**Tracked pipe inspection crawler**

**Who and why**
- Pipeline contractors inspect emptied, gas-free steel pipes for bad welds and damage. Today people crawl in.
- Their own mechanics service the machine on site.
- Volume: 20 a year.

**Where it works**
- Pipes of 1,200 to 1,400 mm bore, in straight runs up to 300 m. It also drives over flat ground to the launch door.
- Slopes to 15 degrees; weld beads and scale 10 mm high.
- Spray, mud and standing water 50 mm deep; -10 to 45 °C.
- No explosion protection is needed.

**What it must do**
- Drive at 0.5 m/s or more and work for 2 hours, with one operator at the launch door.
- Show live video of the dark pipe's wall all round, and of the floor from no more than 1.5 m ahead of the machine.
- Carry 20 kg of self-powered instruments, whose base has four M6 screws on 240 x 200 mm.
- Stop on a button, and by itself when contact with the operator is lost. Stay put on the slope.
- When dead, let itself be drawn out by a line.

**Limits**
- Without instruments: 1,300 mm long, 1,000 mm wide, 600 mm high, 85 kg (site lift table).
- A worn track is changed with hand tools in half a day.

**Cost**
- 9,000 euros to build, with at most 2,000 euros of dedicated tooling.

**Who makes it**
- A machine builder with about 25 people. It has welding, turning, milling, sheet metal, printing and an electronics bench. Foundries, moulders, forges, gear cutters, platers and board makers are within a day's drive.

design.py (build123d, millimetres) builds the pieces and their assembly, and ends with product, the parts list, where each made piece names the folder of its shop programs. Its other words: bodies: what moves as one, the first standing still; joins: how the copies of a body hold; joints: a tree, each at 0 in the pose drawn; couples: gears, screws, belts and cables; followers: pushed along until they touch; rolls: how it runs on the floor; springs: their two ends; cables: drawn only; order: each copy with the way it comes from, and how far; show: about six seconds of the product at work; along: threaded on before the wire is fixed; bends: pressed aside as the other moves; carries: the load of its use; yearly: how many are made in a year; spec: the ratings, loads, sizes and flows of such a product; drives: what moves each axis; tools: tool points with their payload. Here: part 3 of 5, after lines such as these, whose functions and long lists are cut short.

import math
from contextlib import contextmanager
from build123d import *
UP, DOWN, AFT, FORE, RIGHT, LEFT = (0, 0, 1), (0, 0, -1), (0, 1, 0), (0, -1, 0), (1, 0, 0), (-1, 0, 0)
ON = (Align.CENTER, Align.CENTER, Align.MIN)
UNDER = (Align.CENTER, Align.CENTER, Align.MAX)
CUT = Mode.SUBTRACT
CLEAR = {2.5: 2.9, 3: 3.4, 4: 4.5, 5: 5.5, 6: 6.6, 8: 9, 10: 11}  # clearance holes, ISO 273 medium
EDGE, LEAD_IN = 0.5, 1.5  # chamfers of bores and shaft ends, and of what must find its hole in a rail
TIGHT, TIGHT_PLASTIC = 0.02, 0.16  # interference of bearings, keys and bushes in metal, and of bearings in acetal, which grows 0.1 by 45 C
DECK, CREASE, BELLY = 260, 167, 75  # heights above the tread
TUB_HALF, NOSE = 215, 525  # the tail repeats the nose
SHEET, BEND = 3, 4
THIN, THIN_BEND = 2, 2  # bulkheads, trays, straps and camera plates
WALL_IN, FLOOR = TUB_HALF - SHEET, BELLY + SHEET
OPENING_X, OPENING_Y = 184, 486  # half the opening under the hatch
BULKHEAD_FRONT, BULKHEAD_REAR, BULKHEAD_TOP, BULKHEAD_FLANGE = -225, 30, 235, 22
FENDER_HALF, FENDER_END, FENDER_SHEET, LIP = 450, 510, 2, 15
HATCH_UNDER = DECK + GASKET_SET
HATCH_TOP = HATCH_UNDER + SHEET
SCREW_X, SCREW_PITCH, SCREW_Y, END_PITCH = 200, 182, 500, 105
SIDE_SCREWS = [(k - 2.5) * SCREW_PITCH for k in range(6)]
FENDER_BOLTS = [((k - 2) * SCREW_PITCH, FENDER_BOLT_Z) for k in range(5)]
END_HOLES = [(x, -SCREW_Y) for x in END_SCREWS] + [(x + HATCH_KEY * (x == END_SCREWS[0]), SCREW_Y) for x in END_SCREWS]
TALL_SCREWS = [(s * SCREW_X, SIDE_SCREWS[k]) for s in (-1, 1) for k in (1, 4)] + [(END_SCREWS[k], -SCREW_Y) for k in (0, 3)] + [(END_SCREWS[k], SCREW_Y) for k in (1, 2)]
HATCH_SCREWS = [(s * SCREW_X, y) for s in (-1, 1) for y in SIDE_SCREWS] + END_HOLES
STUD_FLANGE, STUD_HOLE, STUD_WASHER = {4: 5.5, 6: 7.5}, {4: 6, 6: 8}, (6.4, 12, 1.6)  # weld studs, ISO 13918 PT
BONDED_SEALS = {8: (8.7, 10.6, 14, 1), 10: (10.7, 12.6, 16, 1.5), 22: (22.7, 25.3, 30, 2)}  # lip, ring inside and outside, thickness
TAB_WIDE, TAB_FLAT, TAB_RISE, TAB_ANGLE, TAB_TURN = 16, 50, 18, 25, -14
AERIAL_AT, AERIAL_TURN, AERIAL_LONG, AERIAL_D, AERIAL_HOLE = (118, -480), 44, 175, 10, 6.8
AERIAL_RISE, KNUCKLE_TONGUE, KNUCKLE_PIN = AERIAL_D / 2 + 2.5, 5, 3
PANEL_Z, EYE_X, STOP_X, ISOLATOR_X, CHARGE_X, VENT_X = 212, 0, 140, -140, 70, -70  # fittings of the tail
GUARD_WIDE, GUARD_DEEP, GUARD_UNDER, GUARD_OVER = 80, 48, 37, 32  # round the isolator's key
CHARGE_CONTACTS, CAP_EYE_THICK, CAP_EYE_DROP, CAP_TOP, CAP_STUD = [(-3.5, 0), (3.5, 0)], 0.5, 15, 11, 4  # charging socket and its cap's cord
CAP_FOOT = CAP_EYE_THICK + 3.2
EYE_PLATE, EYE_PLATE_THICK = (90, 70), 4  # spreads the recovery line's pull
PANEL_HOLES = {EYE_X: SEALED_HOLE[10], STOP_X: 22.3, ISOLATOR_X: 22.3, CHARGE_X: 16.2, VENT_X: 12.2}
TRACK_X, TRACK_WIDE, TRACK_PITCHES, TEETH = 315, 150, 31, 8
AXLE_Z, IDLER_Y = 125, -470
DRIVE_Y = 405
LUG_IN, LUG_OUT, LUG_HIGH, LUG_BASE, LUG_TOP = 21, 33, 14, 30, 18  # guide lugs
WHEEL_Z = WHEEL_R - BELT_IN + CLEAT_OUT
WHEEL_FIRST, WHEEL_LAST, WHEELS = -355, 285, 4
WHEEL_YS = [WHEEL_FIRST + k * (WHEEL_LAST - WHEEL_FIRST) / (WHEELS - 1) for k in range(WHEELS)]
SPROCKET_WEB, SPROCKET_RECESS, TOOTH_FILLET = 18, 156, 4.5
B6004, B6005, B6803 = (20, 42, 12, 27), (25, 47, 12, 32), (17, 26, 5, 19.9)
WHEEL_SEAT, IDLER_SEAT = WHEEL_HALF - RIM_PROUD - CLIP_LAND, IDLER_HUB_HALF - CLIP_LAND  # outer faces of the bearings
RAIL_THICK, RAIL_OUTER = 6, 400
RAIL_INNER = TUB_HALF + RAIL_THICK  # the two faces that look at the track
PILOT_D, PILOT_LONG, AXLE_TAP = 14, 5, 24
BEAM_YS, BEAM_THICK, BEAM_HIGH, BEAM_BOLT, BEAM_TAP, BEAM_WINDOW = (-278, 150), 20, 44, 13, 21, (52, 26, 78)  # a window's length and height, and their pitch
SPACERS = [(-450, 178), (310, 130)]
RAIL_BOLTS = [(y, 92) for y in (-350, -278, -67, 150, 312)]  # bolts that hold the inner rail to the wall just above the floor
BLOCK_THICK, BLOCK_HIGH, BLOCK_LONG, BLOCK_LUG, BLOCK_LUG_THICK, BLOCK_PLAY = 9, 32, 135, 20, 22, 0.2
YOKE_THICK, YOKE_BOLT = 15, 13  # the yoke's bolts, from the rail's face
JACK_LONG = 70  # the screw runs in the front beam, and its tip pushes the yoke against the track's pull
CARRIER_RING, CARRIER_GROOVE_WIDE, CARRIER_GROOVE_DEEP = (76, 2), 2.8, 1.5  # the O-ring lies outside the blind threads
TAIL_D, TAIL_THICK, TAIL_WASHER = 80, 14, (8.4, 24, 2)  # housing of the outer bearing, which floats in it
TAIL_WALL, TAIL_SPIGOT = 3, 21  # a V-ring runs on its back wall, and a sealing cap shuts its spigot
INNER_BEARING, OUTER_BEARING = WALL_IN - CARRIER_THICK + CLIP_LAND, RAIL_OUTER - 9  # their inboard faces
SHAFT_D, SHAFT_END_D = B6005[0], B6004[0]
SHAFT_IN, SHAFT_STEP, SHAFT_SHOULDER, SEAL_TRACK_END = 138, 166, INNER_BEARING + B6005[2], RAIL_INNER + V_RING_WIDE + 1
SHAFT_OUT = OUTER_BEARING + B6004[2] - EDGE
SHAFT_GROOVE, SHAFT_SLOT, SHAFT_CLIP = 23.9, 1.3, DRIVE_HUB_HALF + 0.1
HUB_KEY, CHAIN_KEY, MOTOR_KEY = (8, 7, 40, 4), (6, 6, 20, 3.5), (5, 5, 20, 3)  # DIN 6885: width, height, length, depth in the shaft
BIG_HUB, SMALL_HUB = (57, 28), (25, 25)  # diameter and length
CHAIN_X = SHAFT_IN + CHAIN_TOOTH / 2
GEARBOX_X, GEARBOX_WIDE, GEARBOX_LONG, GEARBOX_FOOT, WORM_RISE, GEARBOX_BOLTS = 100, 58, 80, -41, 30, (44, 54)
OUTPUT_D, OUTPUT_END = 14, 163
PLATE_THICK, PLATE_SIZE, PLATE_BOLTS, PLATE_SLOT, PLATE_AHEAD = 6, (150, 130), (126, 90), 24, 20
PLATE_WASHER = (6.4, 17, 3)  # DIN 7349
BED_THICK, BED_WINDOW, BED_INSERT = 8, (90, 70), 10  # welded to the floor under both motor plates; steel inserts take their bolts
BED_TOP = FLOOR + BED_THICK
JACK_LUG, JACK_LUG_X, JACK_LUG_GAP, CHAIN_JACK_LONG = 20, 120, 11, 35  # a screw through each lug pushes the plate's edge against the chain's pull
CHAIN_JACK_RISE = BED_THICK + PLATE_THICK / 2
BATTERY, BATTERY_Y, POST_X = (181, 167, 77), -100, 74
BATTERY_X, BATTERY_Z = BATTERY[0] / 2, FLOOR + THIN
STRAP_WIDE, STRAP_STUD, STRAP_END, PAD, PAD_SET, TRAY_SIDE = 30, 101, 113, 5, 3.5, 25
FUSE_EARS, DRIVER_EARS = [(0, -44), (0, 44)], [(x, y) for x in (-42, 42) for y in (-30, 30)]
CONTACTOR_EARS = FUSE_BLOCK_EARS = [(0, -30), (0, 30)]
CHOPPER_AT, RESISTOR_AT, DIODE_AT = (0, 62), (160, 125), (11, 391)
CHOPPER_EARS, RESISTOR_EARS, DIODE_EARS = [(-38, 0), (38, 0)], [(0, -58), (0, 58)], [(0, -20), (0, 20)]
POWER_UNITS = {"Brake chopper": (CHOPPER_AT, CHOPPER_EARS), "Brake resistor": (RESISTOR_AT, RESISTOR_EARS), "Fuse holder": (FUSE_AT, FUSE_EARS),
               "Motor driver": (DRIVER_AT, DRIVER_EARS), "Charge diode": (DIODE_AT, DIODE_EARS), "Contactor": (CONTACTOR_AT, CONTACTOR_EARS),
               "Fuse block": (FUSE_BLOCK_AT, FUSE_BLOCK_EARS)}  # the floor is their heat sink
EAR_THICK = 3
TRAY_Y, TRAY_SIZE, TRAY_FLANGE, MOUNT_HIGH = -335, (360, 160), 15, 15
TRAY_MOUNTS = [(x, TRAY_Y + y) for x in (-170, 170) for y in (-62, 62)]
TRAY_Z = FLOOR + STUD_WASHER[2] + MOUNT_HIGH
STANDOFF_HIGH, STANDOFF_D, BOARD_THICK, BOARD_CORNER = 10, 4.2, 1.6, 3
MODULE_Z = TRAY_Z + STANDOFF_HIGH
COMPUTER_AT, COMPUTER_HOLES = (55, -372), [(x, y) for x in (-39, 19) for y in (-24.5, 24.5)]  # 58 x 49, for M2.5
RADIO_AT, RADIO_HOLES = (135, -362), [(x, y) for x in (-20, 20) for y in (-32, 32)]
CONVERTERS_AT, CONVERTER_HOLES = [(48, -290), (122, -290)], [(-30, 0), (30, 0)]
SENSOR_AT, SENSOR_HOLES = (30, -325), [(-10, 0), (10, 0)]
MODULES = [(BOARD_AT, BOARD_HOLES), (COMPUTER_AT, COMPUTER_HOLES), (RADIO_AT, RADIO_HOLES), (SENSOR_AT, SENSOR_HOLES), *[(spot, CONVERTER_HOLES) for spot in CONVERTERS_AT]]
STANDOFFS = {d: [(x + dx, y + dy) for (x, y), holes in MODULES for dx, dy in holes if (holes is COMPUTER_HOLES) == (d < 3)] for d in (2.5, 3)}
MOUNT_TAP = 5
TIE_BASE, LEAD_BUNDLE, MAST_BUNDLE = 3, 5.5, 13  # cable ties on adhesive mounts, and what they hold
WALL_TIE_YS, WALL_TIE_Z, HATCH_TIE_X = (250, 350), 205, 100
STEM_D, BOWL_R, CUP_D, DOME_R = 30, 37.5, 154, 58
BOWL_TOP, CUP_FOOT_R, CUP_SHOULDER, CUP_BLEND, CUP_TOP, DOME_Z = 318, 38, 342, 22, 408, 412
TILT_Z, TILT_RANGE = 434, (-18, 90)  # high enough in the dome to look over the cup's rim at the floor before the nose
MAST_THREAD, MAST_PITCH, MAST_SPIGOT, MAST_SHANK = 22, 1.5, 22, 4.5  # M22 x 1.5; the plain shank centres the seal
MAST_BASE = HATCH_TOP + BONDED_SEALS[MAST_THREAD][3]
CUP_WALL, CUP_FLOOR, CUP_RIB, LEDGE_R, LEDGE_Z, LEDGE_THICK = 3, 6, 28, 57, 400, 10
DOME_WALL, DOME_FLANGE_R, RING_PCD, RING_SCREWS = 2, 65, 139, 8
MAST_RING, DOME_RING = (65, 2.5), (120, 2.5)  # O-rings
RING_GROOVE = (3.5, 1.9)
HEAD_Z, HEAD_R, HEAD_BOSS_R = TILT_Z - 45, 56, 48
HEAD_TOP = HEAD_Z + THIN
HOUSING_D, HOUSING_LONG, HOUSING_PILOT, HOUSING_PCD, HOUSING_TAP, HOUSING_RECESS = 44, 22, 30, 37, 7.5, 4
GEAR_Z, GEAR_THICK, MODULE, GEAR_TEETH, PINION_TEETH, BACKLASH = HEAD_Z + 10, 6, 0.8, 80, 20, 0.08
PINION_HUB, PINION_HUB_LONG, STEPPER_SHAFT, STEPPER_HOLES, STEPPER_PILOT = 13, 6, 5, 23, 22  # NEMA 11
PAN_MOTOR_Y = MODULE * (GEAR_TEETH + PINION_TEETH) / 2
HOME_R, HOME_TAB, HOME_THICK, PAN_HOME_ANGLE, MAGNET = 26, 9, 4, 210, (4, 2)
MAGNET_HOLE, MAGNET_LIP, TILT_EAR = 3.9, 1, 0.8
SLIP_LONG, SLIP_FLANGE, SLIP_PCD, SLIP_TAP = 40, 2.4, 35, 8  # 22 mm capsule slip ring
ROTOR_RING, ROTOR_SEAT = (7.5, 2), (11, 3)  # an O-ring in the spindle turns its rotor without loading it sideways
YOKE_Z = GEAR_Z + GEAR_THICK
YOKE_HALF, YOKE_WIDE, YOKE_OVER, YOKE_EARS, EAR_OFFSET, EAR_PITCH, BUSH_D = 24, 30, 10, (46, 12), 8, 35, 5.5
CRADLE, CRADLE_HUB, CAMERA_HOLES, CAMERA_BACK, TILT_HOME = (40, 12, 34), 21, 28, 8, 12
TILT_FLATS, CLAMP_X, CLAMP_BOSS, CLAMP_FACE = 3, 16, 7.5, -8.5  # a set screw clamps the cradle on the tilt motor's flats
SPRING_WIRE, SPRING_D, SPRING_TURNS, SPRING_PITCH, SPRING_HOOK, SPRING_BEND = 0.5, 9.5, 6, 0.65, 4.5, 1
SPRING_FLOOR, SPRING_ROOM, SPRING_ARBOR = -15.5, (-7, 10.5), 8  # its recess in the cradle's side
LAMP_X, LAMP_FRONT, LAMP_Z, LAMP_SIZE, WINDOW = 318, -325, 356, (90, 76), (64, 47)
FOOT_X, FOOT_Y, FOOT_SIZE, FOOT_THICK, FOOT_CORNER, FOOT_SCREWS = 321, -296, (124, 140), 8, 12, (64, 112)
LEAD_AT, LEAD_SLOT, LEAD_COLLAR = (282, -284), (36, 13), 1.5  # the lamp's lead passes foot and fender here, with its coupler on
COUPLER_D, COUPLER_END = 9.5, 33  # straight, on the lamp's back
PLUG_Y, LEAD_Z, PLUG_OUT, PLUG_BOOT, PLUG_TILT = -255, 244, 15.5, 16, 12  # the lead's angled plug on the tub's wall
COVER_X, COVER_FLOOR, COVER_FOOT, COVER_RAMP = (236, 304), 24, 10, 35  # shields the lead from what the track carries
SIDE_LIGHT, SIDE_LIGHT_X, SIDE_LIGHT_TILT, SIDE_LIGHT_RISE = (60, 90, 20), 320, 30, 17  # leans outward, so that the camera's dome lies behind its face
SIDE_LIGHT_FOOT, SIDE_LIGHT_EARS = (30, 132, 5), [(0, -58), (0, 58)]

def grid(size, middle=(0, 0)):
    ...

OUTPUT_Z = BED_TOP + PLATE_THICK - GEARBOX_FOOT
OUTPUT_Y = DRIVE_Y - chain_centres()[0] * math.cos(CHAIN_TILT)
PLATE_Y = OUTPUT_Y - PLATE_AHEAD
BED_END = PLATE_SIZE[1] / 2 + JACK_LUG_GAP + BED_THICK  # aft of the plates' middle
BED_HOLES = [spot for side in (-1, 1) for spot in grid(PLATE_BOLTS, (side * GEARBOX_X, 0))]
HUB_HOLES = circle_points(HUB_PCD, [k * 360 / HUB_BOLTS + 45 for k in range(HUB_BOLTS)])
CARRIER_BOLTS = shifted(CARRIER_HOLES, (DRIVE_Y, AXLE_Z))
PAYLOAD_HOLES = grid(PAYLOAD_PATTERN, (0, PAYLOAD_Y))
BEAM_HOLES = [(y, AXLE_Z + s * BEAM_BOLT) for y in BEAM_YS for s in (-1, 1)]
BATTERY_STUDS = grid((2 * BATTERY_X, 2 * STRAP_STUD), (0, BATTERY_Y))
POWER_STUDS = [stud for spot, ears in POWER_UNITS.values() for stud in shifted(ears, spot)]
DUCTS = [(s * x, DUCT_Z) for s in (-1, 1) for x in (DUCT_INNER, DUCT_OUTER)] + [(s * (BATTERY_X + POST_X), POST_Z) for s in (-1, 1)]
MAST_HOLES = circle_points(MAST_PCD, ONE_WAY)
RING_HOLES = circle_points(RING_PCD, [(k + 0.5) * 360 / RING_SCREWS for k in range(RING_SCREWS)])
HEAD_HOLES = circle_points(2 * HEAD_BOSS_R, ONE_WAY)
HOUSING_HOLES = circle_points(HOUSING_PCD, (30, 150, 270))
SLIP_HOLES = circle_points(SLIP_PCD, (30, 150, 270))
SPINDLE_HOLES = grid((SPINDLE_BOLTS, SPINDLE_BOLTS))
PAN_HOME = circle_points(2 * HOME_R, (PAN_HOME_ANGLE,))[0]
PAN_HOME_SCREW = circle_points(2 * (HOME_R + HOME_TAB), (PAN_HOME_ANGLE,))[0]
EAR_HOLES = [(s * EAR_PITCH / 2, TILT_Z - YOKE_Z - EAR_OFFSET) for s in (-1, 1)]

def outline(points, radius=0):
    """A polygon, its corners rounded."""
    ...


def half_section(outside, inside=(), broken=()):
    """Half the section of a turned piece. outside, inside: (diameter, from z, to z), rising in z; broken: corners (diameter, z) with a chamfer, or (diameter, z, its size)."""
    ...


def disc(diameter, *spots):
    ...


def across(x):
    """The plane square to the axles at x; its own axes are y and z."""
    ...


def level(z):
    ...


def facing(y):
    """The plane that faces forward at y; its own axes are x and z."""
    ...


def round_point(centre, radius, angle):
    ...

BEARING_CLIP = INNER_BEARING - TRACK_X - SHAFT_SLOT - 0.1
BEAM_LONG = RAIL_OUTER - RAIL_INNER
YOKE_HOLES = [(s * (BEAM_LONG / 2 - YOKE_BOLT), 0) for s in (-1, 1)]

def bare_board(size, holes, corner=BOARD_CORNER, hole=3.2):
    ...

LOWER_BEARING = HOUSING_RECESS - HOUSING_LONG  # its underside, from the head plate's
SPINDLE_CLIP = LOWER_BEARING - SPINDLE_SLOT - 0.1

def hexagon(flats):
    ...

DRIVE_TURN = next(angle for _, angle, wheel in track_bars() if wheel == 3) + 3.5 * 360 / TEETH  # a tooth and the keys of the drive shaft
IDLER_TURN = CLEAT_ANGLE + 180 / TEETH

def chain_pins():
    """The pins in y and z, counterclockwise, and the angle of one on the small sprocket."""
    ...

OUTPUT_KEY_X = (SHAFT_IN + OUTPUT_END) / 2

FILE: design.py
def make_output_shaft():
    wide, high, long, deep = MOTOR_KEY
    with BuildPart() as shaft:
        revolve(half_section([(17, -GEARBOX_WIDE / 2, SHAFT_IN - GEARBOX_X), (OUTPUT_D, SHAFT_IN - GEARBOX_X, OUTPUT_END - GEARBOX_X)], broken=[(OUTPUT_D, OUTPUT_END - GEARBOX_X)]))
        with BuildSketch(across(OUTPUT_D / 2 - deep)):
            with Locations((0, OUTPUT_KEY_X - GEARBOX_X)):
                SlotOverall(long, wide - TIGHT, rotation=90)
        extrude(amount=high, mode=CUT)
    return shaft.part


def make_battery():
    with BuildPart() as battery:
        Box(*BATTERY, align=ON)
        fillet(battery.edges(), 2.5)
        with Locations([(s * POST_X, BATTERY[1] / 2, BATTERY[2] / 2) for s in (-1, 1)]):
            Box(12, 16, 12)
    return battery.part


def eared_unit(size, ears, posts, hole=STUD_HOLE[4], thick=EAR_THICK):
    """A case on a base plate with screw ears; posts: the tops of its terminals."""
    with BuildPart() as unit:
        Box(*size, align=ON)
        fillet(unit.edges().filter_by(Axis.Z), 3)
        for x, y in ears:
            with BuildSketch():
                SlotCenterPoint((0, y) if abs(x) > abs(y) else (x, 0), (x, y), 2.5 * hole)
            extrude(amount=thick)
        extrude(disc(hole, *ears), amount=thick, mode=CUT)
        for x, y, z in posts:
            with Locations((x, y, z)):
                Box(8, 8, z - size[2] + 1, align=UNDER)
    return unit.part


FUSE_POSTS = [(0, -26, 32), (0, 26, 32)]
DRIVER_POSTS = [(x, 36, 32) for x in (-27, -17, -6, 6, 17, 27)] + [(0, -36, 32)]
CONTACTOR_POSTS = [(-12, -8, 78), (12, -8, 78), (0, 10, 72)]
FUSE_BLOCK_POSTS = [(x, y, 28) for x in (-9, 9) for y in (-12, 12)]
CHOPPER_POSTS = [(-8, 9, 26), (8, 9, 26), (21, -9, 26), (21, 3, 26)]  # supply, resistor
RESISTOR_POSTS = [(-10, -42, 26), (-10, -28, 26)]
DIODE_POSTS = [(-6, 0, 14), (6, 0, 14)]  # anode, cathode
CONVERTER_POSTS = [(-14, 0, 24), (14, 0, 24)]
COMPUTER_POSTS = [(-28, 22, 10), (-12, 22, 10), (34, 0, 17), (34, -18, 17)]  # serial, 5 V, USB, Ethernet
RADIO_POSTS = [(-10, 18, 12), (10, 18, 12), (0, -20, 8)]  # Ethernet, 12 V, aerial


def make_fuse_holder():
    return eared_unit((28, 70, 24), FUSE_EARS, FUSE_POSTS)


def make_motor_driver():
    return eared_unit((68, 90, 24), DRIVER_EARS, DRIVER_POSTS)


def make_contactor():
    return eared_unit((40, 38, 68), CONTACTOR_EARS, CONTACTOR_POSTS)


def make_fuse_block():
    return eared_unit((36, 42, 22), FUSE_BLOCK_EARS, FUSE_BLOCK_POSTS)


def make_brake_chopper():
    return eared_unit((56, 36, 22), CHOPPER_EARS, CHOPPER_POSTS)


def make_brake_resistor():
    return eared_unit((40, 100, 22), RESISTOR_EARS, RESISTOR_POSTS)


def make_charge_diode():
    return eared_unit((25, 24, 10), DIODE_EARS, DIODE_POSTS)


def make_converter():
    return eared_unit((48, 32, 20), CONVERTER_HOLES, CONVERTER_POSTS, CLEAR[3], BOARD_THICK)


def module(size, holes, chip, posts, hole=3.2):
    with BuildPart() as board:
        add(bare_board(size, holes, 2, hole))
        Box(*chip, align=ON)
        for x, y, z in posts:
            with Locations((x, y, 0)):
                Box(*((14, 14) if z > 11 else (8, 5)), z, align=ON)
    return board.part


def make_computer():
    return module((85, 56), COMPUTER_HOLES, (24, 24, 10), COMPUTER_POSTS, 2.75)


def make_radio():
    return module((50, 74), RADIO_HOLES, (30, 18, 6), RADIO_POSTS)


def make_tilt_sensor():
    return module((28, 16), SENSOR_HOLES, (4, 4, 3), [(0, 5, 7)])


def make_rubber_mount():
    with BuildPart() as mount:
        Cylinder(7.5, MOUNT_HIGH, align=ON)
        with Locations((0, 0, 0), (0, 0, MOUNT_HIGH)):
            Cylinder(2, 2 * MOUNT_TAP, mode=CUT)
    return mount.part


def make_cable_tie(bundle):
    """On its adhesive mount; the bundle runs along x."""
    middle = (0, TIE_BASE + bundle / 2)
    with BuildPart() as tie:
        Box(19, 19, TIE_BASE, align=ON)
        extrude(across(0) * disc(bundle + 2.4, middle), amount=1.8, both=True)
        extrude(across(0) * disc(bundle - 0.1, middle), amount=1.8, both=True, mode=CUT)
    return tie.part


# Fittings of the tail: z = 0 is the panel's outer face

def make_stop_body():
    with BuildPart() as body:
        revolve(half_section([(22, -13, 0), (29.5, 0, 11)], broken=[(29.5, 11)]))
        extrude(level(11) * disc(18.3), amount=-6, mode=CUT)
    return body.part


def make_stop_head():
    with BuildPart() as head:
        revolve(half_section([(18, 10, 20), (40, 20, 39)]))
        fillet(head.edges().group_by(Axis.Z)[-1], 9.5)
    return head.part


def make_stop_contacts():
    with BuildPart() as contacts:
        with Locations((0, 0, -13)):
            Box(29.5, 29.5, 6, align=UNDER)
            Box(20, 38, 34, align=UNDER)
    return contacts.part


def make_isolator_body():
    with BuildPart() as body:
        revolve(half_section([(42, -38, -SHEET), (22, -SHEET, 12)]))
        extrude(level(-38) * disc(8, (-11, 0), (11, 0)), amount=-10)
        extrude(level(12) * disc(12.1), amount=-10, mode=CUT)
        extrude(level(2.9) * disc(16.4), amount=3.2, mode=CUT)  # the key's bayonet, which opens in the off position
        with Locations((0, 6, 3)):
            Box(3.4, 4.2, 9, align=ON, mode=CUT)
    return body.part


def make_isolator_key():
    with BuildPart() as key:
        revolve(half_section([(12, 2, 12.2), (20, 12.2, 18)]))
        extrude(across(0) * disc(3, (0, 4.5)), amount=7.9)
        with BuildSketch(level(18)):
            SlotOverall(44, 8, rotation=90)
        extrude(amount=16)
    return key.part


def make_charge_socket():
    with BuildPart() as shell:
        revolve(half_section([(16, -10.5, -SHEET - 2.5), (19, -SHEET - 2.5, -SHEET), (16, -SHEET, 8.5)]))
        extrude(level(8.5) * disc(13.2), amount=-4, mode=CUT)
        extrude(level(8.5) * disc(2.2, *CHARGE_CONTACTS), amount=-14, mode=CUT)
        extrude(level(-10.5) * disc(2, *CHARGE_CONTACTS), amount=-4.5)
    return shell.part


def make_socket_cap():
    with BuildPart() as cap:
        revolve(half_section([(19, CAP_FOOT, CAP_TOP), (CAP_STUD, CAP_TOP, CAP_TOP + CAP_STUD)], broken=[(19, CAP_TOP)]))
        extrude(disc(16), amount=8.5, mode=CUT)
    return cap.part


def make_cap_eye():
    with BuildPart() as eye:
        with BuildSketch():
            Circle(11)
            SlotCenterPoint((0, -CAP_EYE_DROP / 2), (0, -CAP_EYE_DROP), 7)
            Circle(PANEL_HOLES[CHARGE_X] / 2, mode=CUT)
        extrude(amount=CAP_EYE_THICK)
    return eye.part


def make_vent():
    with BuildPart() as vent:
        Cylinder(6, 10, align=UNDER)
        extrude(hexagon(17), amount=7)
        extrude(level(-10) * disc(6), amount=14, mode=CUT)
    return vent.part


def make_eye_bolt():
    with BuildPart() as bolt:
        revolve(Plane.XZ * outline([(0, -17), (4, -17), (5, -16), (5, 0), (12.5, 0), (12.5, 3.6), (2.8, 8), (0, 8)]))
        with Locations(Location((0, 0, 22.6), (90, 0, 0))):
            Torus(17.5, 5)
    return bolt.part


def make_aerial_jack():
    """The bulkhead jack with the fork of the whip's knuckle."""
    with BuildPart() as jack:
        Cylinder(6.35 / 2, 11, align=UNDER)
        extrude(hexagon(AERIAL_D + 1), amount=2)
        Cylinder(AERIAL_D / 2 + 0.5, AERIAL_RISE + AERIAL_D / 2 + 0.5, align=ON)
        fillet(jack.edges().group_by(Axis.Z)[-1], 3)
        with Locations((0, 0, AERIAL_RISE - AERIAL_D / 2)):
            Box(2 * AERIAL_D, KNUCKLE_TONGUE, 2 * AERIAL_D, align=ON, mode=CUT)
        extrude(facing(0) * disc(KNUCKLE_PIN, (0, AERIAL_RISE)), amount=KNUCKLE_TONGUE / 2 + 1, both=True)
    return jack.part


def make_aerial():
    """A brass whip about its knuckle, folded down along +x."""
    root = AERIAL_D / 2 + 3
    with BuildPart() as aerial:
        with Locations(Location((root, 0, 0), (0, 90, 0))):
            Cone(AERIAL_D / 2 + 0.5, AERIAL_D / 2 - 0.5, AERIAL_LONG - root, align=ON)
        fillet(aerial.edges().filter_by(GeomType.CIRCLE).group_by(Axis.X)[-1], 3)
        with BuildSketch(facing(0)):
            SlotCenterPoint((root / 2, 0), (0, 0), AERIAL_D - 1)
            Circle(KNUCKLE_PIN / 2, mode=CUT)
        extrude(amount=KNUCKLE_TONGUE / 2, both=True)
    return aerial.part


# Bought parts of the camera head and the lamp

def make_dome():
    foot = LEDGE_Z - DOME_Z
    inner = DOME_R - DOME_WALL
    with BuildPart() as dome:
        with BuildSketch(Plane.XZ):
            with BuildLine():
                RadiusArc((DOME_R, 0), (0, DOME_R), -DOME_R)
                RadiusArc((inner, 0), (0, inner), -inner)
                Line((0, inner), (0, DOME_R))
                Polyline((inner, 0), (inner, foot), (DOME_FLANGE_R, foot), (DOME_FLANGE_R, foot + DOME_WALL), (DOME_R, foot + DOME_WALL), (DOME_R, 0))
            make_face()
        revolve(axis=Axis.Z)
    return dome.part


def make_pan_motor():
    with BuildPart() as motor:
        Box(28, 28, 32, align=UNDER)
        chamfer(motor.edges().filter_by(Axis.Z), 2.5)
        Cylinder(STEPPER_PILOT / 2, 2, align=ON)
        extrude(level(2) * disc(STEPPER_SHAFT + 0.2), amount=-7, mode=CUT)
        extrude(disc(2.5, *grid((STEPPER_HOLES, STEPPER_HOLES))), amount=-2.5, mode=CUT)
    return motor.part

def make_pan_motor_shaft():
    with BuildPart() as shaft:
        revolve(half_section([(STEPPER_SHAFT, -4.8, 17)]))
        with Locations((STEPPER_SHAFT - EDGE, 0, 17)):
            Box(STEPPER_SHAFT, STEPPER_SHAFT, 14, align=UNDER, mode=CUT)
    return shaft.part


def make_tilt_motor():
    with BuildPart() as motor:
        extrude(disc(28, (0, -EAR_OFFSET)), amount=-19)
        with BuildSketch():
            with Locations((0, -EAR_OFFSET)):
                SlotOverall(EAR_PITCH + 7, 7)
                with GridLocations(EAR_PITCH, 0, 2, 1):
                    Circle(4.2 / 2, mode=CUT)
        extrude(amount=-TILT_EAR)
        with Locations((0, -EAR_OFFSET - 12, -1.5)):  # the wire cover
            Box(14.6, 10, 16.5, align=UNDER)
        Cylinder(4.5, 1.5, align=ON)
        Cylinder(STEPPER_SHAFT / 2 + 0.05, 12, mode=CUT)
    return motor.part


def make_tilt_motor_shaft():
    with BuildPart() as shaft:
        revolve(half_section([(STEPPER_SHAFT, -5.5, 10)]))
        with Locations((0, 4, 10), (0, -4, 10)):
            Box(STEPPER_SHAFT, STEPPER_SHAFT, 6, align=UNDER, mode=CUT)
    return shaft.part


def make_slip_ring_stator():
    with BuildPart() as stator:
        revolve(half_section([(22, -SLIP_LONG, -SLIP_FLANGE), (HOUSING_D, -SLIP_FLANGE, 0)]))
        extrude(disc(7.9), amount=-8, mode=CUT)
        with Locations(SLIP_HOLES):
            Hole(5.2 / 2)
    return stator.part


def make_slip_ring_rotor():
    with BuildPart() as rotor:
        revolve(half_section([(7.8, -8, 9)]))
    return rotor.part


def make_home_switch():
    """It senses at its origin, and its screw lies on +x."""
    with BuildPart() as switch:
        with BuildSketch():
            with Locations((HOME_TAB / 2, 0)):
                SlotCenterToCenter(HOME_TAB, 7)
            add(disc(3.2, (HOME_TAB, 0)), mode=CUT)
        extrude(amount=HOME_THICK)
    return switch.part


def make_camera():
    """The board's front is z = 0, and the lens looks along +z."""
    with BuildPart() as camera:
        Box(32, 32, BOARD_THICK, align=UNDER)
        with Locations(grid((CAMERA_HOLES, CAMERA_HOLES))):
            Hole(2.4 / 2)
        Box(18, 18, 12, align=ON)
        revolve(half_section([(14, 12, 28), (20, 28, 36)], broken=[(20, 36)]))
        with Locations((0, 0, 36 + 9)):
            Sphere(11, mode=CUT)
        with Locations((-8, 0, -BOARD_THICK)):  # socket
            Box(5, 9, 4, align=UNDER)
    return camera.part


def make_pivot_screw():
    with BuildPart() as screw:
        revolve(half_section([(3, -7, 0), (4, 0, 6), (7, 6, 9)]))
        extrude(level(9) * hexagon(2), amount=-1.5, mode=CUT)
    return screw.part


def make_pivot_bush():
    with BuildPart() as bush:
        revolve(half_section([(9.5, -0.75, 0), (BUSH_D, 0, 3.25)], [(4.04, -0.75, 3.25)]))
    return bush.part


def make_thumb_screw():
    with BuildPart() as screw:
        revolve(half_section([(5, -27, 0), (8, 0, 34), (14, 34, 43)], broken=[(5, -27), (14, 43)]))
        with BuildSketch(level(34)):
            with PolarLocations(8, 6):
                Circle(2)
        extrude(amount=9, mode=CUT)
    return screw.part


def make_lamp_coupler():
    with BuildPart() as coupler:
        revolve(half_section([(COUPLER_D, 3.5, 11), (9, 11, 24), (6, COUPLER_END)]))
        Cylinder(8 / 2, 9, align=ON, mode=CUT)
    return coupler.part


def make_lamp_socket():
    with BuildPart() as shell:
        revolve(half_section([(8, -9, 9)], broken=[(8, -9), (8, 9)]))
        extrude(hexagon(11), amount=3)
    return shell.part


def make_lamp_plug():
    """Angled; its lead leaves along +x."""
    with BuildPart() as plug:
        revolve(half_section([(10.5, 3.5, 11), (9, 11, PLUG_OUT + 4.5)], broken=[(9, PLUG_OUT + 4.5)]))
        extrude(across(0) * disc(7, (0, PLUG_OUT)), amount=PLUG_BOOT)
        Cylinder(8 / 2, 9, align=ON, mode=CUT)
    return plug.part


def make_side_light():
    """On its bracket; x points outward, and z = 0 is the fender's top."""
    wide, long, thick = SIDE_LIGHT
    body = Location((0, 0, SIDE_LIGHT_RISE), (0, SIDE_LIGHT_TILT, 0))
    with BuildPart() as light:
        with BuildSketch():
            RectangleRounded(SIDE_LIGHT_FOOT[0], SIDE_LIGHT_FOOT[1], 6)
            with Locations(SIDE_LIGHT_EARS):
                Circle(CLEAR[4] / 2, mode=CUT)
        extrude(amount=SIDE_LIGHT_FOOT[2])
        extrude(facing(0) * outline([(-12, 1), (12, 1), (12, 12), (-12, 26)]), amount=long / 2 - 5, both=True)
        with Locations(body):
            Box(wide, long, thick, align=ON)
        with Locations(body * Location((0, 0, thick))):  # the window lies a little deep
            Box(wide - 8, long - 8, 1, align=UNDER, mode=CUT)
    return light.part


# Where each copy stands, what it moves with, what it is joined to, and the order of the work

PLACES, BODIES, JOINS, BENCHES = {}, {"hull": []}, [], [[]]
SIDES = {"left": -1, "right": 1}
OUT_OF_TUB = (0, 0, 220)
LOCK = ", thread lock"


def stand(spot, z=UP, x=None):
    return Location(Plane(spot, x_dir=x, z_dir=z))


def raised(place, z, turn=0):
    return place * Location((0, 0, z), (0, 0, turn))


def flipped(place, z=0):
    return place * Location((0, 0, z), (180, 0, 0))


def spread(place, spots, z=0):
    return [place * Location((x, y, z)) for x, y in spots]


def axial(side, x, y, z, out=1, turn=0):
    """On an axle of one side: z points outward (or inward), and x stands at an angle from aft over the top."""
    return stand((side * x, y, z), (side * out, 0, 0), (0, *round_point((0, 0), 1, math.radians(turn))))


def radial(place, radius, z):
    """On the +x side of a shaft or hub, for a key or a set screw."""
    return place * stand((radius, 0, z), RIGHT, UP)


def way_of(place, sense=1):
    return [round(sense * c, 6) for c in Plane(place).z_dir]


def put(piece, places, body="hull", join=None):
    """Places copies of a piece on a body, and gives their names; join: (copy, kind)."""
    places = places if isinstance(places, list) else [places]
    first = len(PLACES.setdefault(piece, []))
    names = [f"{piece}-{first + k + 1}" for k in range(len(places))]
    PLACES[piece] += places
    BODIES.setdefault(body, []).extend(names)
    JOINS.extend([name, *join] for name in names if join)
    return names


def step(names, way=None, travel=30, **words):
    BENCHES[-1].append({"put": names, **({"from": list(way), "travel": travel} if way else {}), **words})


def fit(piece, places, travel=30, way=None, body="hull", join=None, **words):
    """Places copies and brings them in, along their own z unless a way is given; gives the first one's name."""
    names = put(piece, places, body, join)
    laid = not BENCHES[-1] or words
    step(names, None if laid else way or way_of(PLACES[piece][-1]), travel, **words)
    return names[0]


@contextmanager
def bench(name, way=None, travel=30, **words):
    """What is fitted here is built aside, and brought in as one."""
    BENCHES.append([])
    yield
    steps = BENCHES.pop()
    BENCHES[-1].append({"group": name, "steps": steps})
    step(["@" + name], way, travel, **words)


def fit_bonded_seal(d, places, **words):
    names = put(f"Bonded seal M{d} ring", places) + put(f"Bonded seal M{d} lip", places)
    step(names, None if words else way_of(PLACES[f"Bonded seal M{d} ring"][-1]), **words)


def fit_bearing(size, place, way, inner_body, outer_body, housing=None, shaft=None, travel=25):
    """One ring at most is pressed, into its housing or onto its shaft; the other slides."""
    rings = put(f"Bearing {size} inner ring", place, inner_body, shaft and (shaft, "press")) + put(f"Bearing {size} outer ring", place, outer_body, housing and (housing, "press"))
    step(rings, way, travel)


def fit_wheel_bearings(size, bearing, place, seat, wheel, inner_body, outer_body):
    for end in (place, flipped(place)):
        fit_bearing(size, raised(end, seat - bearing[2]), way_of(end), inner_body, outer_body, wheel)
        fit(f"Circlip {bearing[1]}", raised(end, seat + 0.05), 15, body=outer_body, join=(wheel, "snap"))


def fit_axle(axle, shield, sleeve, place, seat, travel, body="hull"):
    """The axle goes through one shield and the wheel; the other shield and the sleeve follow."""
    fit(shield, raised(flipped(place), seat), body=body)
    fit(axle, place, travel, way_of(place, -1), body)
    fit(shield, raised(place, seat), 60, body=body)
    fit(sleeve, place, 60, body=body)


def fit_sprocket(place, body):
    with bench(f"{body} sprocket", way_of(place), 60):
        sprocket = fit("Track sprocket", place, body=body)
        fit("Compression limiter", spread(place, HUB_HOLES, -SPROCKET_WEB / 2), body=body, join=(sprocket, "press"))
    fit("Bolt M6x30", spread(place, HUB_HOLES, SPROCKET_WEB / 2), 45, body=body)


def build_tub():
    origin = Location()
    pan = fit("Tub pan", origin)
    # The studs are shot onto the floor, which stays unpierced; their threads are masked for the coat
    for piece, spots in (("Weld stud M6x12", BATTERY_STUDS), ("Weld stud M4x10", POWER_STUDS), ("Weld stud M4x6", TRAY_MOUNTS)):
        studs = put(piece, spread(origin, spots, FLOOR))
        JOINS.extend([pan, stud, "weld"] for stud in studs)
        step(studs, UP)
    bed = fit("Motor bed", Location((0, PLATE_Y, FLOOR)), 200, join=(pan, "weld"))
    for side in SIDES.values():
        lug = fit("Jack lug", stand((side * JACK_LUG_X, PLATE_Y + BED_END, FLOOR), FORE, RIGHT), way=UP, join=(bed, "weld"))
        JOINS.append([lug, pan, "weld"])
    for piece, x in (("Stop guard", STOP_X), ("Switch guard", ISOLATOR_X)):
        fit(piece, Location((x, NOSE, PANEL_Z - GUARD_UNDER - SHEET)), way=AFT, join=(pan, "weld"))
    bulkheads = [Location((0, BULKHEAD_FRONT, 0), (0, 0, 180)), Location((0, BULKHEAD_REAR, 0))]
    fit("Bulkhead", bulkheads, 200, join=(pan, "weld"))
    for name, side in SIDES.items():
        wall = fit(f"{name.title()} tub side", origin, 40, (side, 0, 0), join=(pan, "weld"))
        JOINS.extend([f"Bulkhead-{k}", wall, "weld"] for k in (1, 2))
        corners = [Location((side * TUB_HALF, end * FENDER_END, DECK - LIP), (0, 0, turn)) for end, turn in ((-1, 45 * side - 45), (1, 135 - 45 * side))]
        fit("Corner gusset", corners, 30, (side, 0, 0), join=(wall, "weld"))
    for name, side in SIDES.items():  # once the tub is welded and coated
        wall = f"{name.title()} tub side-1"
        fit("Rivet nut M6", spread(origin, [(side * SCREW_X, y) for y in SIDE_SCREWS], DECK), join=(wall, "crimp"))
        fit("Flush rivet nut M6", [axial(side, TUB_HALF, y, z) for y, z in FENDER_BOLTS], join=(wall, "crimp"))
    fit("Rivet nut M6", spread(origin, END_HOLES, DECK), join=(pan, "crimp"))
    fit("Bed insert" + LOCK, spread(Location((0, PLATE_Y, FLOOR)), BED_HOLES))
    for k, place in enumerate(bulkheads):
        ducts = [place * stand((x, 0, z), FORE) for x, z in DUCTS]
        fit("Duct grommet", ducts, 10, join=(f"Bulkhead-{k + 1}", "snap"))


def build_running_gear(name, side):
    out, inward = (side, 0, 0), (-side, 0, 0)
    drive, idler, slide = f"{name} drive", f"{name} idler", f"{name} take-up"
    on_wall = lambda spots: [axial(side, WALL_IN, y, z, -1) for y, z in spots]
    on_rail = lambda x, spots, sense=1: [axial(side, x, y, z, sense) for y, z in spots]
    rail = lambda x: Location(across(side * (x + RAIL_THICK / 2) - RAIL_THICK / 2))
    axles, in_tub = [(y, WHEEL_Z) for y in WHEEL_YS], {"path": [(-26 * side, 0, 0), (0, 0, 15), (-30 * side, 0, 0), OUT_OF_TUB]}

    def bolt_through_wall(d, length, spots):
        fit_bonded_seal(d, on_wall(spots), **in_tub)
        fit(f"Bolt M{d}x{length}", [raised(place, BONDED_SEALS[d][3]) for place in on_wall(spots)], **in_tub)

    seat, turned = axial(side, WALL_IN, DRIVE_Y, AXLE_Z), axial(side, TRACK_X, DRIVE_Y, AXLE_Z, turn=DRIVE_TURN)
    with bench(f"{name} drive shaft", path=[(-20 * side, 0, 0), (0, 0, 8), ((SHAFT_OUT - OPENING_X) * -side, 0, 0), OUT_OF_TUB]):
        carrier = fit("Seal carrier", seat)
        fit("Shaft seal", seat, 40, inward, join=(carrier, "press"))
        shaft = fit("Drive shaft", turned, 100, body=drive)
        fit_bearing(6005, raised(seat, INNER_BEARING - WALL_IN), inward, drive, "hull", shaft=shaft, travel=75)
        fit("Circlip 25", raised(turned, BEARING_CLIP + 0.05), 60, inward, drive, (shaft, "snap"))
        fit("Circlip 47", flipped(seat, INNER_BEARING - WALL_IN - 0.05), 60, join=(carrier, "snap"))
        fit("O-ring 76x2", raised(seat, CARRIER_RING[1] / 2 - CARRIER_GROOVE_DEEP), 200)
    fit("Track rail", rail(TUB_HALF), 200, out)
    fit("Bolt M6x20", on_rail(RAIL_INNER, CARRIER_BOLTS))
    bolt_through_wall(8, 20, SPACERS + RAIL_BOLTS)
    fit("Nut M8", on_rail(RAIL_INNER, SPACERS + RAIL_BOLTS))
    beams = [stand((side * (RAIL_INNER + BEAM_LONG / 2), y, AXLE_Z), FORE, RIGHT) for y in BEAM_YS]
    fit("Cross beam", beams, 30, out)
    bolt_through_wall(8, 25, BEAM_HOLES)
    fit("V-ring 32", raised(seat, RAIL_INNER - WALL_IN), 190, body=drive, join=(shaft, "press"))
    fit("Key 8x7x40", radial(turned, SHAFT_D / 2 - HUB_KEY[3], 0), 15, body=drive, join=(shaft, "press"))

    # The track goes on and comes off with both sprockets in it, so that its lugs never cross a rim.
    place = axial(side, TRACK_X, IDLER_Y, AXLE_Z, turn=IDLER_TURN)
    with bench(f"{name} track", out, 200):
        with bench(idler):
            hub = fit("Idler hub", place, body=idler)
            fit_wheel_bearings(6005, B6005, place, IDLER_SEAT, hub, slide, idler)
            fit_sprocket(place, idler)
            fit_axle("Idler axle", "Idler shield", "Idler sleeve", place, IDLER_SEAT, 130, slide)
            for x, sense in ((RAIL_INNER + BLOCK_PLAY, 1), (RAIL_OUTER - BLOCK_PLAY, -1)):
                block = axial(side, x, IDLER_Y, AXLE_Z, sense)
                fit("Slide block", block, 20, way_of(block, -1), slide)
                fit("Countersunk M8x25" + LOCK, flipped(block), body=slide)
            yoke = stand((side * (RAIL_INNER + BEAM_LONG / 2), IDLER_Y + BLOCK_LONG, AXLE_Z), AFT, RIGHT)
            fit("Take-up yoke", yoke, body=slide)
            fit("Bolt M8x30", spread(yoke, YOKE_HOLES, YOKE_THICK), 35, body=slide)
        with bench(drive, out):
            fit("Drive hub", turned, body=drive)
            fit_sprocket(turned, drive)
        track, = put("Track", Location((side * TRACK_X, 0, 0)))
        step([track] + put("Track core", Location((side * TRACK_X, 0, 0))), in_place="wound")  # the slack loop is laid round the two loose sprockets
    fit("Circlip 25", raised(turned, SHAFT_CLIP + 0.05), 70, body=drive, join=(shaft, "snap"))
    fit("Jack screw", raised(yoke, YOKE_THICK + JACK_LONG), body=f"{name} jack", path=[(0, JACK_LONG, 0), (200 * side, 0, 0)])

    # With the idler slackened, the lower run is pushed down by its lugs' height as each road wheel goes in; the end wheels step round the sprockets.
    sag = {copy: [0, 0, -LUG_HIGH - 1] for copy in (track, track.replace("Track", "Track core"))}
    for k, (y, z) in enumerate(axles):
        place, body = axial(side, TRACK_X, y, z), f"{name} road wheel {k + 1}"
        round_sprocket = [(0, math.copysign(25, -y), 0)] if y in (WHEEL_FIRST, WHEEL_LAST) else []
        with bench(body, path=[((PILOT_LONG + 1) * side, 0, 0), *round_sprocket, (200 * side, 0, 0)], aside=sag):
            wheel = fit("Road wheel", place, body=body)
            fit_wheel_bearings(6004, B6004, place, WHEEL_SEAT, wheel, "hull", body)
            fit_axle("Road axle", "Wheel shield", "Road sleeve", place, WHEEL_SEAT, 160)
    fit("Bolt M8x20", on_rail(TUB_HALF, axles, -1))

    fit("V-ring 25", flipped(turned, RAIL_OUTER - TAIL_THICK - TRACK_X), 30, out, drive, (shaft, "press"))
    with bench(f"{name} outer rail", out, 60):
        fit("Track rail", rail(RAIL_OUTER))
        housing = fit("Bearing housing", axial(side, RAIL_OUTER, DRIVE_Y, AXLE_Z), way=inward)
        fit("Bolt M6x20", on_rail(RAIL_OUTER + RAIL_THICK, CARRIER_BOLTS))
        fit("Skirt spacer", on_rail(RAIL_OUTER + RAIL_THICK, SPACERS))
        fit("Bolt M8x20", on_rail(RAIL_OUTER, SPACERS, -1))
    fit("Bolt M8x20", on_rail(RAIL_OUTER + RAIL_THICK, axles + BEAM_HOLES))
    tail = raised(turned, OUTER_BEARING - TRACK_X)
    fit_bearing(6004, tail, out, drive, "hull")
    fit("Shaft washer", raised(tail, B6004[2]), body=drive)
    fit("Bolt M8x20", raised(tail, B6004[2] + TAIL_WASHER[2]), body=drive)
    fit("Sealing cap", axial(side, RAIL_OUTER + TAIL_SPIGOT, DRIVE_Y, AXLE_Z), join=(housing, "press"))

    if side * LAMP_X > 0:
        outlet = axial(side, TUB_HALF, PLUG_Y, LEAD_Z, turn=180 - PLUG_TILT)
        fit("Lamp socket", outlet, 10)
        fit("Lamp socket nut", on_wall([(PLUG_Y, LEAD_Z)]), path=[(-40 * side, 0, 0), OUT_OF_TUB])
        fit("Lamp plug", outlet, 10)  # it stays on; the lead's other end is fed through cover and slot as the fender is offered up
    with bench(f"{name} fender", path=[(14 * side, 0, 0), OUT_OF_TUB]):
        guard = fit(f"{name.title()} fender", Location())
        fit("Clinch nut M4", [stand((side * SIDE_LIGHT_X, y, DECK - FENDER_SHEET), DOWN) for _, y in SIDE_LIGHT_EARS], 10, join=(guard, "press"))
        if side * LAMP_X > 0:
            fit("Lead cover", Location((sum(COVER_X) / 2, LEAD_AT[1], DECK - FENDER_SHEET)), 20, DOWN, join=(guard, "weld"))
            fit("Clinch nut M4", [stand((x, y, DECK - FENDER_SHEET), DOWN) for x, y in grid(FOOT_SCREWS, (FOOT_X, FOOT_Y))], 10, join=(guard, "press"))
    fit("Screw M6x16" + LOCK, on_rail(TUB_HALF + FENDER_SHEET, FENDER_BOLTS), 250)
    fit("Button M8x16" + LOCK, on_rail(FENDER_HALF, SPACERS))


def fit_chain_sprocket(piece, place, shaft, key, screw, body, **words):
    """The key, the sprocket, and the set screw that bears on the key."""
    size, bore, middle, long, screw_long = key
    fit("Key {}x{}x{}".format(*size), radial(place, bore / 2 - size[3], middle - CHAIN_X), 160, body=body, join=(shaft, "press"))
    fit(piece, place, body=body, **words)
    fit(screw + LOCK, radial(place, bore / 2 - size[3] + size[1] + screw_long, long / 2), 160, body=body)


def build_drive(name, side):
    drive, rotor = f"{name} drive", f"{name} motor"
    number = (side + 3) // 2
    place = axial(side, CHAIN_X, DRIVE_Y, AXLE_Z, turn=DRIVE_TURN)
    key = (CHAIN_KEY, SHAFT_END_D, (SHAFT_IN + SHAFT_STEP) / 2, BIG_HUB[1], 12)
    fit_chain_sprocket("Chain wheel", place, f"Drive shaft-{number}", key, "Set screw M4x12", drive, path=[(-32 * side, 0, 0), OUT_OF_TUB])
    middle, turn = Location((side * GEARBOX_X, OUTPUT_Y, OUTPUT_Z)), chain_pins()[1]
    with bench(f"{name} gearmotor", UP, 200):
        parts = [put(piece, middle)[0] for piece in ("Gearbox", "Drive motor", "Drive brake", "Drive encoder")]
        shaft, = put("Output shaft", axial(side, GEARBOX_X, OUTPUT_Y, OUTPUT_Z, turn=turn), rotor)
        step(parts + [shaft])
        key = (MOTOR_KEY, OUTPUT_D, OUTPUT_KEY_X, SMALL_HUB[1], 5)
        fit_chain_sprocket("Motor sprocket", axial(side, CHAIN_X, OUTPUT_Y, OUTPUT_Z, turn=turn), shaft, key, "Set screw M4x5", rotor)
        plate = Location((side * GEARBOX_X, PLATE_Y, BED_TOP))
        fit("Motor plate", plate, way=DOWN)
        fit("Countersunk M6x16" + LOCK, spread(flipped(middle, GEARBOX_FOOT - PLATE_THICK + 0.1), grid(GEARBOX_BOLTS)))
    fit("Plate washer", spread(plate, grid(PLATE_BOLTS), PLATE_THICK))
    fit("Bolt M6x16", spread(plate, grid(PLATE_BOLTS), PLATE_THICK + PLATE_WASHER[2]))  # drawn up to 9 N m once the jack has set the chain
    jack = stand((side * JACK_LUG_X, PLATE_Y + PLATE_SIZE[1] / 2, FLOOR + CHAIN_JACK_RISE), AFT, RIGHT)
    fit("Square nut M6", flipped(jack, JACK_LUG_GAP), way=UP)
    with bench(f"{name} chain jack", path=[(0, JACK_LUG_GAP + BED_THICK + 3, 0), OUT_OF_TUB]):
        fit("Chain jack screw", raised(jack, CHAIN_JACK_LONG))
        fit("Jack lock nut", raised(jack, JACK_LUG_GAP + BED_THICK), way=FORE)
    fit("Chain", Location((side * CHAIN_X, 0, 0)), in_place="wound")  # laid round both sprockets and closed by its connecting link


def build_supply():
    for piece, (spot, ears) in POWER_UNITS.items():
        place = Location((*spot, FLOOR))
        under_flange = {"path": [(0, 0, 15), (0, 15, 0), OUT_OF_TUB]} if spot == CHOPPER_AT else {}
        fit(piece, place, 200, **under_flange)
        fit("Nut M4", spread(place, ears, EAR_THICK))
    upright = lambda x, way: stand((x, BATTERY_Y, FLOOR + TRAY_SIDE / 2 + THIN), way, UP)
    edge = [-BATTERY[0] - PAD_SET - THIN, BATTERY_Y, FLOOR]  # wider than the opening, it is lowered one edge first
    with bench("battery tray", turn={"at": edge, "axis": list(FORE), "angle": 20}, path=[(15, 0, 0), OUT_OF_TUB]):
        tray = fit("Battery tray", Location((0, BATTERY_Y, FLOOR)))
        for side in SIDES.values():
            fit("Battery pad", upright(side * (BATTERY[0] + PAD_SET), (-side, 0, 0)), join=(tray, "glue"))
    for name, side in SIDES.items():
        place = Location((side * BATTERY_X, BATTERY_Y, BATTERY_Z))
        fit("Battery", place, 200)
        with bench(f"{name} strap", UP, 200):
            strap = fit("Battery strap", place)
            fit("Battery pad", raised(place, BATTERY[2] + PAD_SET - PAD), 90, DOWN, join=(strap, "glue"))
            for end in (-1, 1):
                fit("Strap pad", place * stand((0, end * (BATTERY[1] / 2 + PAD_SET), BATTERY[2] / 2), (0, -end, 0), RIGHT), join=(strap, "glue"))
    fit("Nut M6", spread(Location(), BATTERY_STUDS, BATTERY_Z + THIN))


def build_electronics():
    origin = Location()
    fit("Stud washer", spread(origin, TRAY_MOUNTS, FLOOR), 200)
    fit("Rubber mount", spread(origin, TRAY_MOUNTS, FLOOR + STUD_WASHER[2]), 200)
    with bench("electronics", UP, 200):
        tray = fit("Electronics tray", Location((0, TRAY_Y, TRAY_Z)))
        for d, spots in STANDOFFS.items():
            fit(f"Standoff M{d}x10", spread(origin, spots, TRAY_Z), 15, DOWN, join=(tray, "press"))
        for piece, (spot, _) in zip(("Controller board", "Computer", "Radio", "Tilt sensor", "Converter 5 V", "Converter 12 V"), MODULES):
            fit(piece, Location((*spot, MODULE_Z)))
        for d, screw in ((2.5, "Screw M2.5x6"), (3, "Button M3x6")):
            fit(screw + LOCK, spread(origin, STANDOFFS[d], MODULE_Z + BOARD_THICK))
    fit("Screw M4x5" + LOCK, spread(origin, TRAY_MOUNTS, TRAY_Z + THIN))
    fit("Lead tie", [stand((-WALL_IN, y, WALL_TIE_Z), RIGHT, AFT) for y in WALL_TIE_YS], join=("Left tub side-1", "glue"))


def build_tail():
    panel = {x: stand((x, NOSE, PANEL_Z), AFT, LEFT) for x in PANEL_HOLES}
    inside = {"path": [(0, -60, 0), OUT_OF_TUB]}
    fit_bonded_seal(10, panel[EYE_X])
    fit("Eye bolt", raised(panel[EYE_X], BONDED_SEALS[10][3]))
    fit("Eye plate", flipped(panel[EYE_X], -SHEET), **inside)
    fit("Eye nut" + LOCK, flipped(panel[EYE_X], -SHEET - EYE_PLATE_THICK), **inside)
    fit("Vent", panel[VENT_X])
    fit("Vent nut", flipped(panel[VENT_X], -SHEET), **inside)
    fit("Charge socket", panel[CHARGE_X], **inside)
    fit("Cap eye", panel[CHARGE_X])
    fit("Socket nut", raised(panel[CHARGE_X], CAP_EYE_THICK))
    fit("Socket cap", panel[CHARGE_X])
    step(put("Stop body", panel[STOP_X]) + put("Stop head", panel[STOP_X], "stop head"), AFT)
    fit("Panel nut M22", flipped(panel[STOP_X], -SHEET), **inside)
    fit("Stop contacts", panel[STOP_X], **inside)
    fit("Isolator body", panel[ISOLATOR_X], **inside)
    fit("Panel nut M22", panel[ISOLATOR_X])
    step(put("Isolator key", panel[ISOLATOR_X], "isolator key"), AFT, turn={"at": [ISOLATOR_X, NOSE, PANEL_Z], "axis": list(AFT), "angle": 90})


SPRING_PLACE = stand((SPRING_FLOOR - SPRING_BEND - 0.1, 0, TILT_Z), LEFT, UP)


def build_camera():
    """The pan and tilt unit on its plate."""
    plate, axis = Location((0, 0, HEAD_Z)), Location((0, 0, TILT_Z))
    housing = fit("Pan housing", plate)
    for z, way in ((THIN - B6803[2], UP), (LOWER_BEARING, DOWN)):
        fit_bearing(6803, raised(plate, z), way, "pan", "hull", housing)
    fit("Head plate", plate)
    fit("Button M3x6" + LOCK, spread(plate, HOUSING_HOLES, THIN))
    motor = Location((0, PAN_MOTOR_Y, HEAD_Z))
    pinion = raised(motor, GEAR_Z - HEAD_Z, 180 / PINION_TEETH)
    step(put("Pan motor", motor) + put("Pan motor shaft", raised(motor, 0, 180 / PINION_TEETH), "pan motor"), DOWN)
    fit("Screw M2.5x4" + LOCK, spread(motor, grid((STEPPER_HOLES, STEPPER_HOLES)), THIN))
    fit("Pan pinion", pinion, body="pan motor")
    fit("Set screw M3x4" + LOCK, radial(pinion, STEPPER_SHAFT / 2 - EDGE + 4, -PINION_HUB_LONG / 2), 10, body="pan motor")
    fit("Home switch", Location((*PAN_HOME, HEAD_TOP), (0, 0, PAN_HOME_ANGLE)))
    fit("Button M3x12", Location((*PAN_HOME_SCREW, HEAD_TOP + HOME_THICK)))
    fit("Nut M3", stand((*PAN_HOME_SCREW, HEAD_Z), DOWN))
    spindle = fit("Pan spindle", plate, 40, body="pan")
    fit("Circlip 17", raised(plate, SPINDLE_CLIP + 0.05), 15, DOWN, "pan", (spindle, "snap"))
    ring = raised(plate, -HOUSING_LONG)
    fit("O-ring 7.5x2", raised(ring, 1 + ROTOR_SEAT[1] - ROTOR_RING[1] / 2), 10, DOWN, "pan", (spindle, "press"))
    step(put("Slip ring stator", ring) + put("Slip ring rotor", ring, "pan"), DOWN)
    fit("Screw M4x8", [stand((x, y, HEAD_Z - HOUSING_LONG - SLIP_FLANGE), DOWN) for x, y in SLIP_HOLES])
    with bench("pan gear", UP):
        gear = fit("Pan gear", Location((0, 0, GEAR_Z)), body="pan")
        fit("Magnet", Location((*PAN_HOME, GEAR_Z + MAGNET_LIP)), 10, UP, "pan", (gear, "press"))
    ears = [stand((YOKE_HALF, y, YOKE_Z + z), RIGHT, AFT) for y, z in EAR_HOLES]
    with bench("yoke", UP):
        yoke = fit("Tilt yoke", Location((0, 0, YOKE_Z)), body="pan")
        fit("Clinch nut M3", [flipped(ear, -THIN) for ear in ears], 10, body="pan", join=(yoke, "press"))
    fit("Button M3x12" + LOCK, spread(Location(), SPINDLE_HOLES, YOKE_Z + THIN), body="pan")
    fit("Pivot bush", stand((THIN - YOKE_HALF, 0, TILT_Z), LEFT), 10, RIGHT, "pan", (yoke, "press"))
    switch = stand((-YOKE_HALF, 0, TILT_Z - TILT_HOME), LEFT, AFT)
    fit("Home switch", switch, 10, body="pan")
    fit("Button M3x12", flipped(switch * Pos(HOME_TAB, 0), -THIN), body="pan", path=[(14, 0, 0), (0, 0, 50)])
    fit("Nut M3", switch * Pos(HOME_TAB, 0, HOME_THICK), body="pan")
    hub, clamp = stand((-CRADLE_HUB, 0, TILT_Z), LEFT), stand((CLAMP_X, CLAMP_FACE, TILT_Z), FORE)
    with bench("camera", FORE, 60):
        cradle = fit("Camera cradle", axis, body="tilt")
        fit("Insert M3x6", hub, 10, body="tilt", join=(cradle, "press"))  # melted in
        fit("Insert M3x6", clamp, 10, body="tilt", join=(cradle, "press"))
        fit("Tilt spring", SPRING_PLACE, 15, body="tilt")  # wound up and hooked into the yoke's notch as the cradle goes in
        fit("Magnet", stand((-CRADLE[0] / 2, 0, TILT_Z - TILT_HOME), RIGHT), 10, LEFT, "tilt", (cradle, "glue"))
        board = stand((0, CAMERA_BACK, TILT_Z), FORE, RIGHT)
        fit("Camera", board, 50, AFT, "tilt")
        fit("Tapping screw", spread(flipped(board, -BOARD_THICK), grid((CAMERA_HOLES, CAMERA_HOLES))), 10, body="tilt")
    fit("Pivot screw" + LOCK, hub, 20, body="tilt")
    motor = stand((YOKE_HALF, 0, TILT_Z), LEFT, FORE)
    step(put("Tilt motor", motor, "pan") + put("Tilt motor shaft", raised(motor, 0, 90), "tilt"), RIGHT, 15)
    fit("Button M3x4" + LOCK, [raised(ear, TILT_EAR) for ear in ears], 25, body="pan")
    fit("Set screw M3x6" + LOCK, stand((CLAMP_X, -TILT_FLATS / 2 - 6, TILT_Z), FORE), 15, body="tilt")

def build_hatch():
    origin = Location()
    fit("Hatch gasket", raised(origin, DECK), join=("Tub pan-1", "glue"))  # glued to the whole rim of the welded tub
    with bench("hatch", UP):
        hatch = fit("Hatch", raised(origin, HATCH_UNDER))
        stiffener = fit("Hatch stiffener", raised(origin, HATCH_UNDER), way=DOWN, join=(hatch, "weld"))
        fit("Lift tab", Location((*TALL_SCREWS[0], HATCH_TOP), (0, 0, TAB_TURN)), join=(hatch, "weld"))
        fit("Harness tie", stand((HATCH_TIE_X, 0, HATCH_UNDER - SHEET), DOWN, RIGHT), join=(stiffener, "glue"))
        fit("Flush rivet nut M6", spread(origin, PAYLOAD_HOLES, HATCH_TOP), join=(hatch, "crimp"))
        jack = Location((*AERIAL_AT, HATCH_TOP), (0, 0, AERIAL_TURN))
        step(put("Aerial jack", jack) + put("Aerial", raised(jack, AERIAL_RISE), "aerial"), UP)
        fit("Aerial nut", stand((*AERIAL_AT, HATCH_UNDER), DOWN))
        fit_bonded_seal(MAST_THREAD, raised(origin, HATCH_TOP))
        fit("Mast", raised(origin, MAST_BASE))
        fit("Mast nut" + LOCK, stand((0, 0, HATCH_UNDER - SHEET), DOWN))
        with bench("cup", UP):
            cup = fit("Camera cup", raised(origin, BOWL_TOP))
            fit("Insert M3x6", spread(origin, HEAD_HOLES, HEAD_Z) + spread(origin, RING_HOLES, LEDGE_Z), 10, join=(cup, "press"))  # melted in
            fit("O-ring 65x2.5", raised(origin, BOWL_TOP + RING_GROOVE[1] - MAST_RING[1] / 2), 10, DOWN)
        fit("Screw M4x12" + LOCK, spread(origin, MAST_HOLES, BOWL_TOP + CUP_FLOOR))
        with bench("pan and tilt unit", UP, 100):
            build_camera()
        fit("Screw M3x8" + LOCK, spread(origin, HEAD_HOLES, HEAD_TOP), 80)
        fit("O-ring 120x2.5", raised(origin, LEDGE_Z - RING_GROOVE[1] + DOME_RING[1] / 2), 80)
        fit("Dome", raised(origin, DOME_Z), 80)
        fit("Dome ring", raised(origin, LEDGE_Z), 80)
        fit("Countersunk M3x12" + LOCK, spread(origin, RING_HOLES, CUP_TOP))
    fit("Screw M6x20", spread(origin, TALL_SCREWS[:1], HATCH_TOP + SHEET) + spread(origin, TALL_SCREWS[1:], HATCH_TOP))
    fit("Button M6x20", spread(origin, [spot for spot in HATCH_SCREWS if spot not in TALL_SCREWS], HATCH_TOP))
